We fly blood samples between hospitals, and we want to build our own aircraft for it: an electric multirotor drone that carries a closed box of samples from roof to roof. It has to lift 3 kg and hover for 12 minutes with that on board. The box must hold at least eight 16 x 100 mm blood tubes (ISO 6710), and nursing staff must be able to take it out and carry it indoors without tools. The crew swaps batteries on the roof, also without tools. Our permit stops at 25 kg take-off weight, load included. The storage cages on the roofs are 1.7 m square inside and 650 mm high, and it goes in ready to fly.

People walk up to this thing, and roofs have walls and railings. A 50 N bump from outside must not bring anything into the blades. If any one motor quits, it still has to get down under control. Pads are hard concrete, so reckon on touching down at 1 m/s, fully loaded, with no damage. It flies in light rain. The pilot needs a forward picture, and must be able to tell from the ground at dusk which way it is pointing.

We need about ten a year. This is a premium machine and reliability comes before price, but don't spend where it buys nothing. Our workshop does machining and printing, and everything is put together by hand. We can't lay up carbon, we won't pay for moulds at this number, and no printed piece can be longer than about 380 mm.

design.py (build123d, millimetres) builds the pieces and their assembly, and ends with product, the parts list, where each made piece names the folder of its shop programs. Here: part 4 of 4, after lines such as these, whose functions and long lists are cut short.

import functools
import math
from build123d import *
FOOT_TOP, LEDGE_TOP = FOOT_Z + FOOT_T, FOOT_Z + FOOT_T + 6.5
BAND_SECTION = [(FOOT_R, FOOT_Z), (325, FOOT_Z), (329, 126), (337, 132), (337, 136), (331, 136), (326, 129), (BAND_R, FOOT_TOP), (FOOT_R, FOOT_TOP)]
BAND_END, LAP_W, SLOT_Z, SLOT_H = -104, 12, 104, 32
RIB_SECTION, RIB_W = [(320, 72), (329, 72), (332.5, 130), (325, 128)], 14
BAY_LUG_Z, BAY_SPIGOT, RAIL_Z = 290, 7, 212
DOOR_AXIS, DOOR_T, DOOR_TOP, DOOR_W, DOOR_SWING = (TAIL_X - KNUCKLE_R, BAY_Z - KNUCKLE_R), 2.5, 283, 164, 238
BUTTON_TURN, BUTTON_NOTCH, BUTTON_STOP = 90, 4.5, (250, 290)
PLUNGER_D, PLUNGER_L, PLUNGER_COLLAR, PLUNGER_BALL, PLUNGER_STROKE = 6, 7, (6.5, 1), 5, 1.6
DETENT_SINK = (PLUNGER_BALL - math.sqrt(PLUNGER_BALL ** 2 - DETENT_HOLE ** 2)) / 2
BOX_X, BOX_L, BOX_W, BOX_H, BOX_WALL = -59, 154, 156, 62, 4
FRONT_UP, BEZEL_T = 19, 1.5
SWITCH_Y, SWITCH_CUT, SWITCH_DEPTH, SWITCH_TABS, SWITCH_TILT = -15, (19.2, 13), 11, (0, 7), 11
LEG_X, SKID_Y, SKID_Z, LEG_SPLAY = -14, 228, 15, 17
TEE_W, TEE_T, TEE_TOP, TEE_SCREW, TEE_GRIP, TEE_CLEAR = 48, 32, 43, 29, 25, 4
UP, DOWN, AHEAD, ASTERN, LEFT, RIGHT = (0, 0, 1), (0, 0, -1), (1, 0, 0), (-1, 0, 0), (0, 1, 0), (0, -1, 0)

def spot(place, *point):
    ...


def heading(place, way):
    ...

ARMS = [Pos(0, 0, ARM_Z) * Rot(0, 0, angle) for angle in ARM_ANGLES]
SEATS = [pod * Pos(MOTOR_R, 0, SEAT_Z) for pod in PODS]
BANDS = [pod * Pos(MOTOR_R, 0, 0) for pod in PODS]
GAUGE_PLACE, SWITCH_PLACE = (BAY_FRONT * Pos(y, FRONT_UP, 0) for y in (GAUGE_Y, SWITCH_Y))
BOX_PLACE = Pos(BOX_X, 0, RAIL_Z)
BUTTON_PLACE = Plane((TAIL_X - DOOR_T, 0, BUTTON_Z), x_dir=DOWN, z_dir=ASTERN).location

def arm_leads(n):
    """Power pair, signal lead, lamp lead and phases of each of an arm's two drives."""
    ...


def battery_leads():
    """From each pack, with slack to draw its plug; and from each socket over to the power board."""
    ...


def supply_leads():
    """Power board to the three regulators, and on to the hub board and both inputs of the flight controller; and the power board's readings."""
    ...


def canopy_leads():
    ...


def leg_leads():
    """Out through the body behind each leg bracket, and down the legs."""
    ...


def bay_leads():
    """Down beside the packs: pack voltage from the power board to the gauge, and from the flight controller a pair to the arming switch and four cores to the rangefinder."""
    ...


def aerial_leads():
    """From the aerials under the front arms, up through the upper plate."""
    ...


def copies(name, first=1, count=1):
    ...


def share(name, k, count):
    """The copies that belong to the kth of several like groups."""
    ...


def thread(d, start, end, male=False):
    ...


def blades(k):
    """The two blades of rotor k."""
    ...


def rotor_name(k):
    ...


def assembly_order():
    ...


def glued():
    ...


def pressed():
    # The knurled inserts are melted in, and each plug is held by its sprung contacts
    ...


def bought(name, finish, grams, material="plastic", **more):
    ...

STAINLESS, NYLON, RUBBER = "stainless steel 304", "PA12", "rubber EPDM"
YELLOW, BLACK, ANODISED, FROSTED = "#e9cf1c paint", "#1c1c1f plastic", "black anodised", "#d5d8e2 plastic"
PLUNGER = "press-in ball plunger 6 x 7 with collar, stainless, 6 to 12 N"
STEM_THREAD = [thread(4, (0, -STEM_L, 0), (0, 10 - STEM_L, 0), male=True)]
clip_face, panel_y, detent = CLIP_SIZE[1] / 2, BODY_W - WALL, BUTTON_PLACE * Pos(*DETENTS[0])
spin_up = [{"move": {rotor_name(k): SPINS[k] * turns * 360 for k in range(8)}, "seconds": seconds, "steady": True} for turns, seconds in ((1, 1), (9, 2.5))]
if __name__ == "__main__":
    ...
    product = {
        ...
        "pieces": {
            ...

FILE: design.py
            "Twin whip": bought("pair of 868 MHz whip aerials on one foot", BLACK, 36, threads=STEM_THREAD),
            "Video aerial": bought("5.8 GHz mushroom aerial", BLACK, 12, threads=STEM_THREAD),
            "Whip aerial": bought("1090 MHz whip aerial with adhesive foot", BLACK, 10),
            "Elbow aerial": bought("LTE elbow aerial with adhesive foot", BLACK, 10),
            "Front cap": bought("rubber skid cap for 18 mm tube", "#d8382a rubber", 12, "rubber"),
            "Rear cap": bought("rubber skid cap for 18 mm tube", "black rubber", 12, "rubber"),
            "Grommet": bought("rubber grommet for a 12 mm hole, 12 x 8, 3 mm panel", "black rubber", 1, "rubber", flexible=True),
            "Detent plunger": bought(PLUNGER, "bright steel", 0.6, STAINLESS),
            "Detent ball": bought(PLUNGER, "hardened steel", 0.5, "hardened steel"),
            "Cover screw": bought("knurled thumb screw M3 x 20, low, head 12 x 2.5", "blackened steel", 3.1, STAINLESS, threads=[thread(3, (0, 0, 0), (0, 0, -20), male=True)]),
            "Board spacer": bought("aluminium round spacer M3 x 5, plain, outside 6", "aluminium", 0.3, "aluminium"),
            "Vent membrane": bought("self-adhesive waterproof breather patch 32 x 24", BLACK, 0.3, "polyester"),
            "Hinge screw": bought("shoulder screw 4 x 10, M3", "blackened steel", 2.1, STAINLESS, threads=[thread(3, (0, 0, -1.5), (0, 0, -7), male=True)]),
            # Screws into metal are set with medium thread-locker; those of the battery cover, which come out daily, have a nylon patch
            **{name: {"bought": size, "finish": "blackened steel", "material": STAINLESS} for name, size in {
                "Plate screw": "ISO7380 M4x10", "Root bolt": "ISO4762 M4x35", "Root nut": "ISO10511 M4", "Seat bolt": "ISO7380 M4x30",
                "Motor screw": "ISO10642 M4x10", "Controller screw": "ISO4762 M3x6", "Propeller screw": "ISO7380 M3x25", "Fairing screw": "ISO7380 M3x6",
                "Lamp screw": "TAPPING 2.2x6.5", "Guard bolt": "ISO4762 M4x65", "Guard nut": "ISO10511 M4", "Board screw": "ISO4762 M3x10",
                "Damper screw": "ISO7380 M3x6", "Module screw": "ISO4762 M3x6", "Puck screw": "ISO7380 M3x8", "Camera screw": "TAPPING 2.9x9.5",
                "Canopy screw": "ISO7380 M3x8", "Cradle screw": "ISO4762 M3x6", "Socket screw": "ISO7380 M3x6", "Bay screw": "ISO7380 M3x12",
                "Panel screw": "ISO7380 M3x8", "Panel nut": "ISO10511 M3", "Beacon screw": "ISO7380 M3x8", "Rangefinder screw": "ISO7380 M3x8",
                "Button screw": "ISO7380 M3x10", "Node bolt": "ISO7380 M3x30", "Strut screw": "TAPPING 2.9x16", "Ledge screw": "TAPPING 2.9x9.5", "Leg bolt": "ISO7380 M4x30",
                "Tee screw": "ISO7380 M3x30", "Tee nut": "ISO10511 M3", "Aerial nut": "ISO10511 M4", "Clip screw": "ISO7380 M3x25"}.items()},
            "Bracket bolt": {"bought": "ISO4762 M4x30", "finish": "zinc steel", "material": "alloy steel 42CrMo4"},  # class 12.9, zinc flake
            "Insert": {"bought": "INSERT M3x6"},
        },
        "bodies": {
            "frame": ["Lower plate-1"],
            # The blades fold by hand on their pivots, and are thrown out straight as they spin
            **{rotor_name(k): [f"Motor bell-{k + 1}", f"Propeller adapter-{k + 1}", f"Propeller hub-{k + 1}", *blades(k), *share("Propeller screw", k, 4)] for k in range(8)},
            "arming switch": ["Switch rocker-1"],
            "turn button": ["Turn button-1"],
            "detent ball": ["Detent ball-1"],
            "bay door": ["Bay door-1", *copies("Insert", 6, 2), *copies("Hinge screw", 1, 2)],
            "cargo box": ["Cargo box-1", *copies("Box liner", 1, 2), "Box seal-1", "Box lid-1"],
        },
        # Beacon and GNSS puck are screwed down on a smear of silicone, which keeps rain out of their holes
        "joins": [*[[*pair, "glue"] for pair in glued()], *[[*pair, "press"] for pair in pressed()],
                  *[[name, "Power board-1", "solder"] for name in copies("XT60 socket", 1, 8)],
                  ["Box lid-1", "Cargo box-1", "snap"], ["Box liner-1", "Cargo box-1", "rests"], ["Box liner-2", "Box liner-1", "rests"],
                  *[[name, "Bay-1", "snap"] for name in ("Charge gauge-1", "Arming switch-1")],
                  *[[f"Grommet-{n}", f"{plate}-1", "snap"] for n, plate in enumerate([*["Lower plate"] * 2, *["Upper plate"] * 4, *["Battery tray"] * 2], 1)],
                  *[["Battery strap-1", name, "tie"] for name in copies("Battery", 1, 2)]],  # the strap also runs under the tray

        "joints": [
            *[{"name": rotor_name(k), "type": "hinge", "on": "frame", "moves": rotor_name(k), "at": list(SEATS[k].position), "axis": list(UP)} for k in range(8)],
            {"name": "arming switch", "type": "hinge", "on": "frame", "moves": "arming switch", "at": list(spot(SWITCH_PLACE, 0, 0, BEZEL_T / 2)),
             "axis": list(heading(SWITCH_PLACE, LEFT)), "range": [0, 2 * SWITCH_TILT], "holds_by": ["Switch rocker-1", "Arming switch-1"]},
            {"name": "turn button", "type": "hinge", "on": "frame", "moves": "turn button", "at": list(BUTTON_PLACE.position), "axis": list(ASTERN), "range": [0, BUTTON_TURN],
             "holds_by": ["Detent ball-1", "Turn button-1"]},
            {"name": "detent ball", "type": "slide", "on": "frame", "moves": "detent ball", "at": list(detent.position), "axis": list(AHEAD), "range": [DETENT_SINK - PLUNGER_STROKE, DETENT_SINK]},
            {"name": "bay door", "type": "hinge", "on": "frame", "moves": "bay door", "at": [DOOR_AXIS[0], 0, DOOR_AXIS[1]], "axis": list(RIGHT), "range": [0, DOOR_SWING],
             "after": {"turn button": BUTTON_TURN}, "holds_by": ["Turn button-1", "Bay door-1"]},
            {"name": "cargo box", "type": "slide", "on": "frame", "moves": "cargo box", "at": list(BOX_PLACE.position), "axis": list(ASTERN), "range": [0, 120],
             "after": {"turn button": BUTTON_TURN, "bay door": 180}, "comes_out": True},
        ],
        "stops": [{"joint": "bay door", "at": 0, "between": ["Bay door-1", "Bay-1"]}, {"joint": "bay door", "at": DOOR_SWING, "between": ["Bay door-1", "Bay-1"]},
                  {"joint": "cargo box", "at": 0, "between": ["Cargo box-1", "Bay-1"]},
                  *[{"joint": "turn button", "at": turn, "between": ["Turn button-1", "Bay-1"]} for turn in (0, BUTTON_TURN)]],
        "followers": [{"joint": "detent ball", "between": ["Detent ball-1", "Turn button-1"], "toward": -1}],
        "drives": [{"joint": rotor_name(k), "by": [f"Motor base-{k + 1}", f"Motor bell-{k + 1}"], "rated": 1.3, "peak": 2.5, "speed": 36000} for k in range(8)],
        "tools": [{"on": "Cargo box-1", "at": [BOX_X, 0, RAIL_Z + BOX_H / 2], "payload_kg": 3}],
        "balances": True,
        "carries": [{"on": ["Cargo box-1"], "newtons": 30}],
        # 44.4 V: two packs in parallel, each by its 200 A fuse, 10 AWG leads, XT90-S plug and 8 AWG pair to the power board; 79 A in hover, 290 A at full thrust.
        #   All eight motors at rated torque (4700 rpm) draw 140 A. The flight controller allows 170 A for good and 360 A for 10 s, which the board and the two plugs bear.
        #   Each motor: 50 A fuse that breaks 3 kA, XT60, 14 AWG silicone pair through the arm, two bullet plugs, its 60 A controller, three phases; 45 A peak. No brakes, no encoders.
        #   The charge gauge reads the packs' voltage through a fuse and a pair of its own.
        # 12 V, 5 A: fuse and regulator 1 to the hub board; each arm's lamps, the canopy's lights, and video transmitter with camera have a fuse each. Flight needs none of it.
        # 5 V, 5 A, twice: a fuse each and regulators 2 and 3 to the flight controller's two inputs, of which one is enough.
        #   Its current-limited ports feed GNSS puck, modem, receiver, tracker and rangefinder (supply, ground and two serial cores).
        # Signals: flight controller, link lead, plain tracks across the hub board, one twisted pair to each speed controller; each aerial has its coaxial lead;
        #   the power board reports pack voltage and its shunt's current straight to the flight controller.
        # Stop: the arming switch is the flight controller's safety input. Off, it ends all eight signals on the ground; once airborne it is latched, and only
        #   the remote stop ends them. Without a signal the controllers cut the phases; the XT90-S plugs isolate the packs.
        # A sheathed pair or multicore is one line; the small plugs, and the spare loops that let canopy, boards and bay be lifted off, are left out
        "cables": [*[one for k in range(4) for one in arm_leads(k)], *battery_leads(), *supply_leads(), *canopy_leads(), *leg_leads(), *bay_leads(), *aerial_leads()],
        "order": assembly_order(),
        "show": [{"move": {"turn button": BUTTON_TURN}, "seconds": 0.3}, {"move": {"bay door": 180}, "seconds": 0.5}, {"move": {"cargo box": 110}, "seconds": 0.6},
                 {"move": {"cargo box": 0}, "seconds": 0.6}, {"move": {"bay door": 0}, "seconds": 0.5}, {"move": {"turn button": 0}, "seconds": 0.3},
                 {"move": {"arming switch": 2 * SWITCH_TILT}, "seconds": 0.2}, {"light": True, "seconds": 0.3}, *spin_up],
        # Loads: an arm's proof load of 250 N, a knock on a guard over a strut and between two, and one leg's share of a landing at 1 m/s
        "spec": {"grams": 21400, "volts": 44.4, "watts": 3500, "run_hours": 0.2,
                 "loads": [*[{"on": f"Motor seat-{k + 1}", "newtons": 125, "way": list(UP), "at": list(SEATS[k].position)} for k in (0, 1)],
                           {"on": "Guard centre-1", "newtons": 50, "way": list(heading(ARMS[0], ASTERN)), "at": list(spot(BANDS[0], RIB_SECTION[1][0], 0, SLOT_Z))},
                           {"on": "Guard corner-1", "newtons": 50, "way": list(RIGHT), "at": list(spot(BANDS[0] * Rot(0, 0, 45), BAND_SECTION[1][0], 0, FOOT_TOP))},
                           {"on": "Tee joint-1", "newtons": 1450, "way": list(UP), "at": [LEG_X, SKID_Y, TEE_CLEAR]}]},
    }
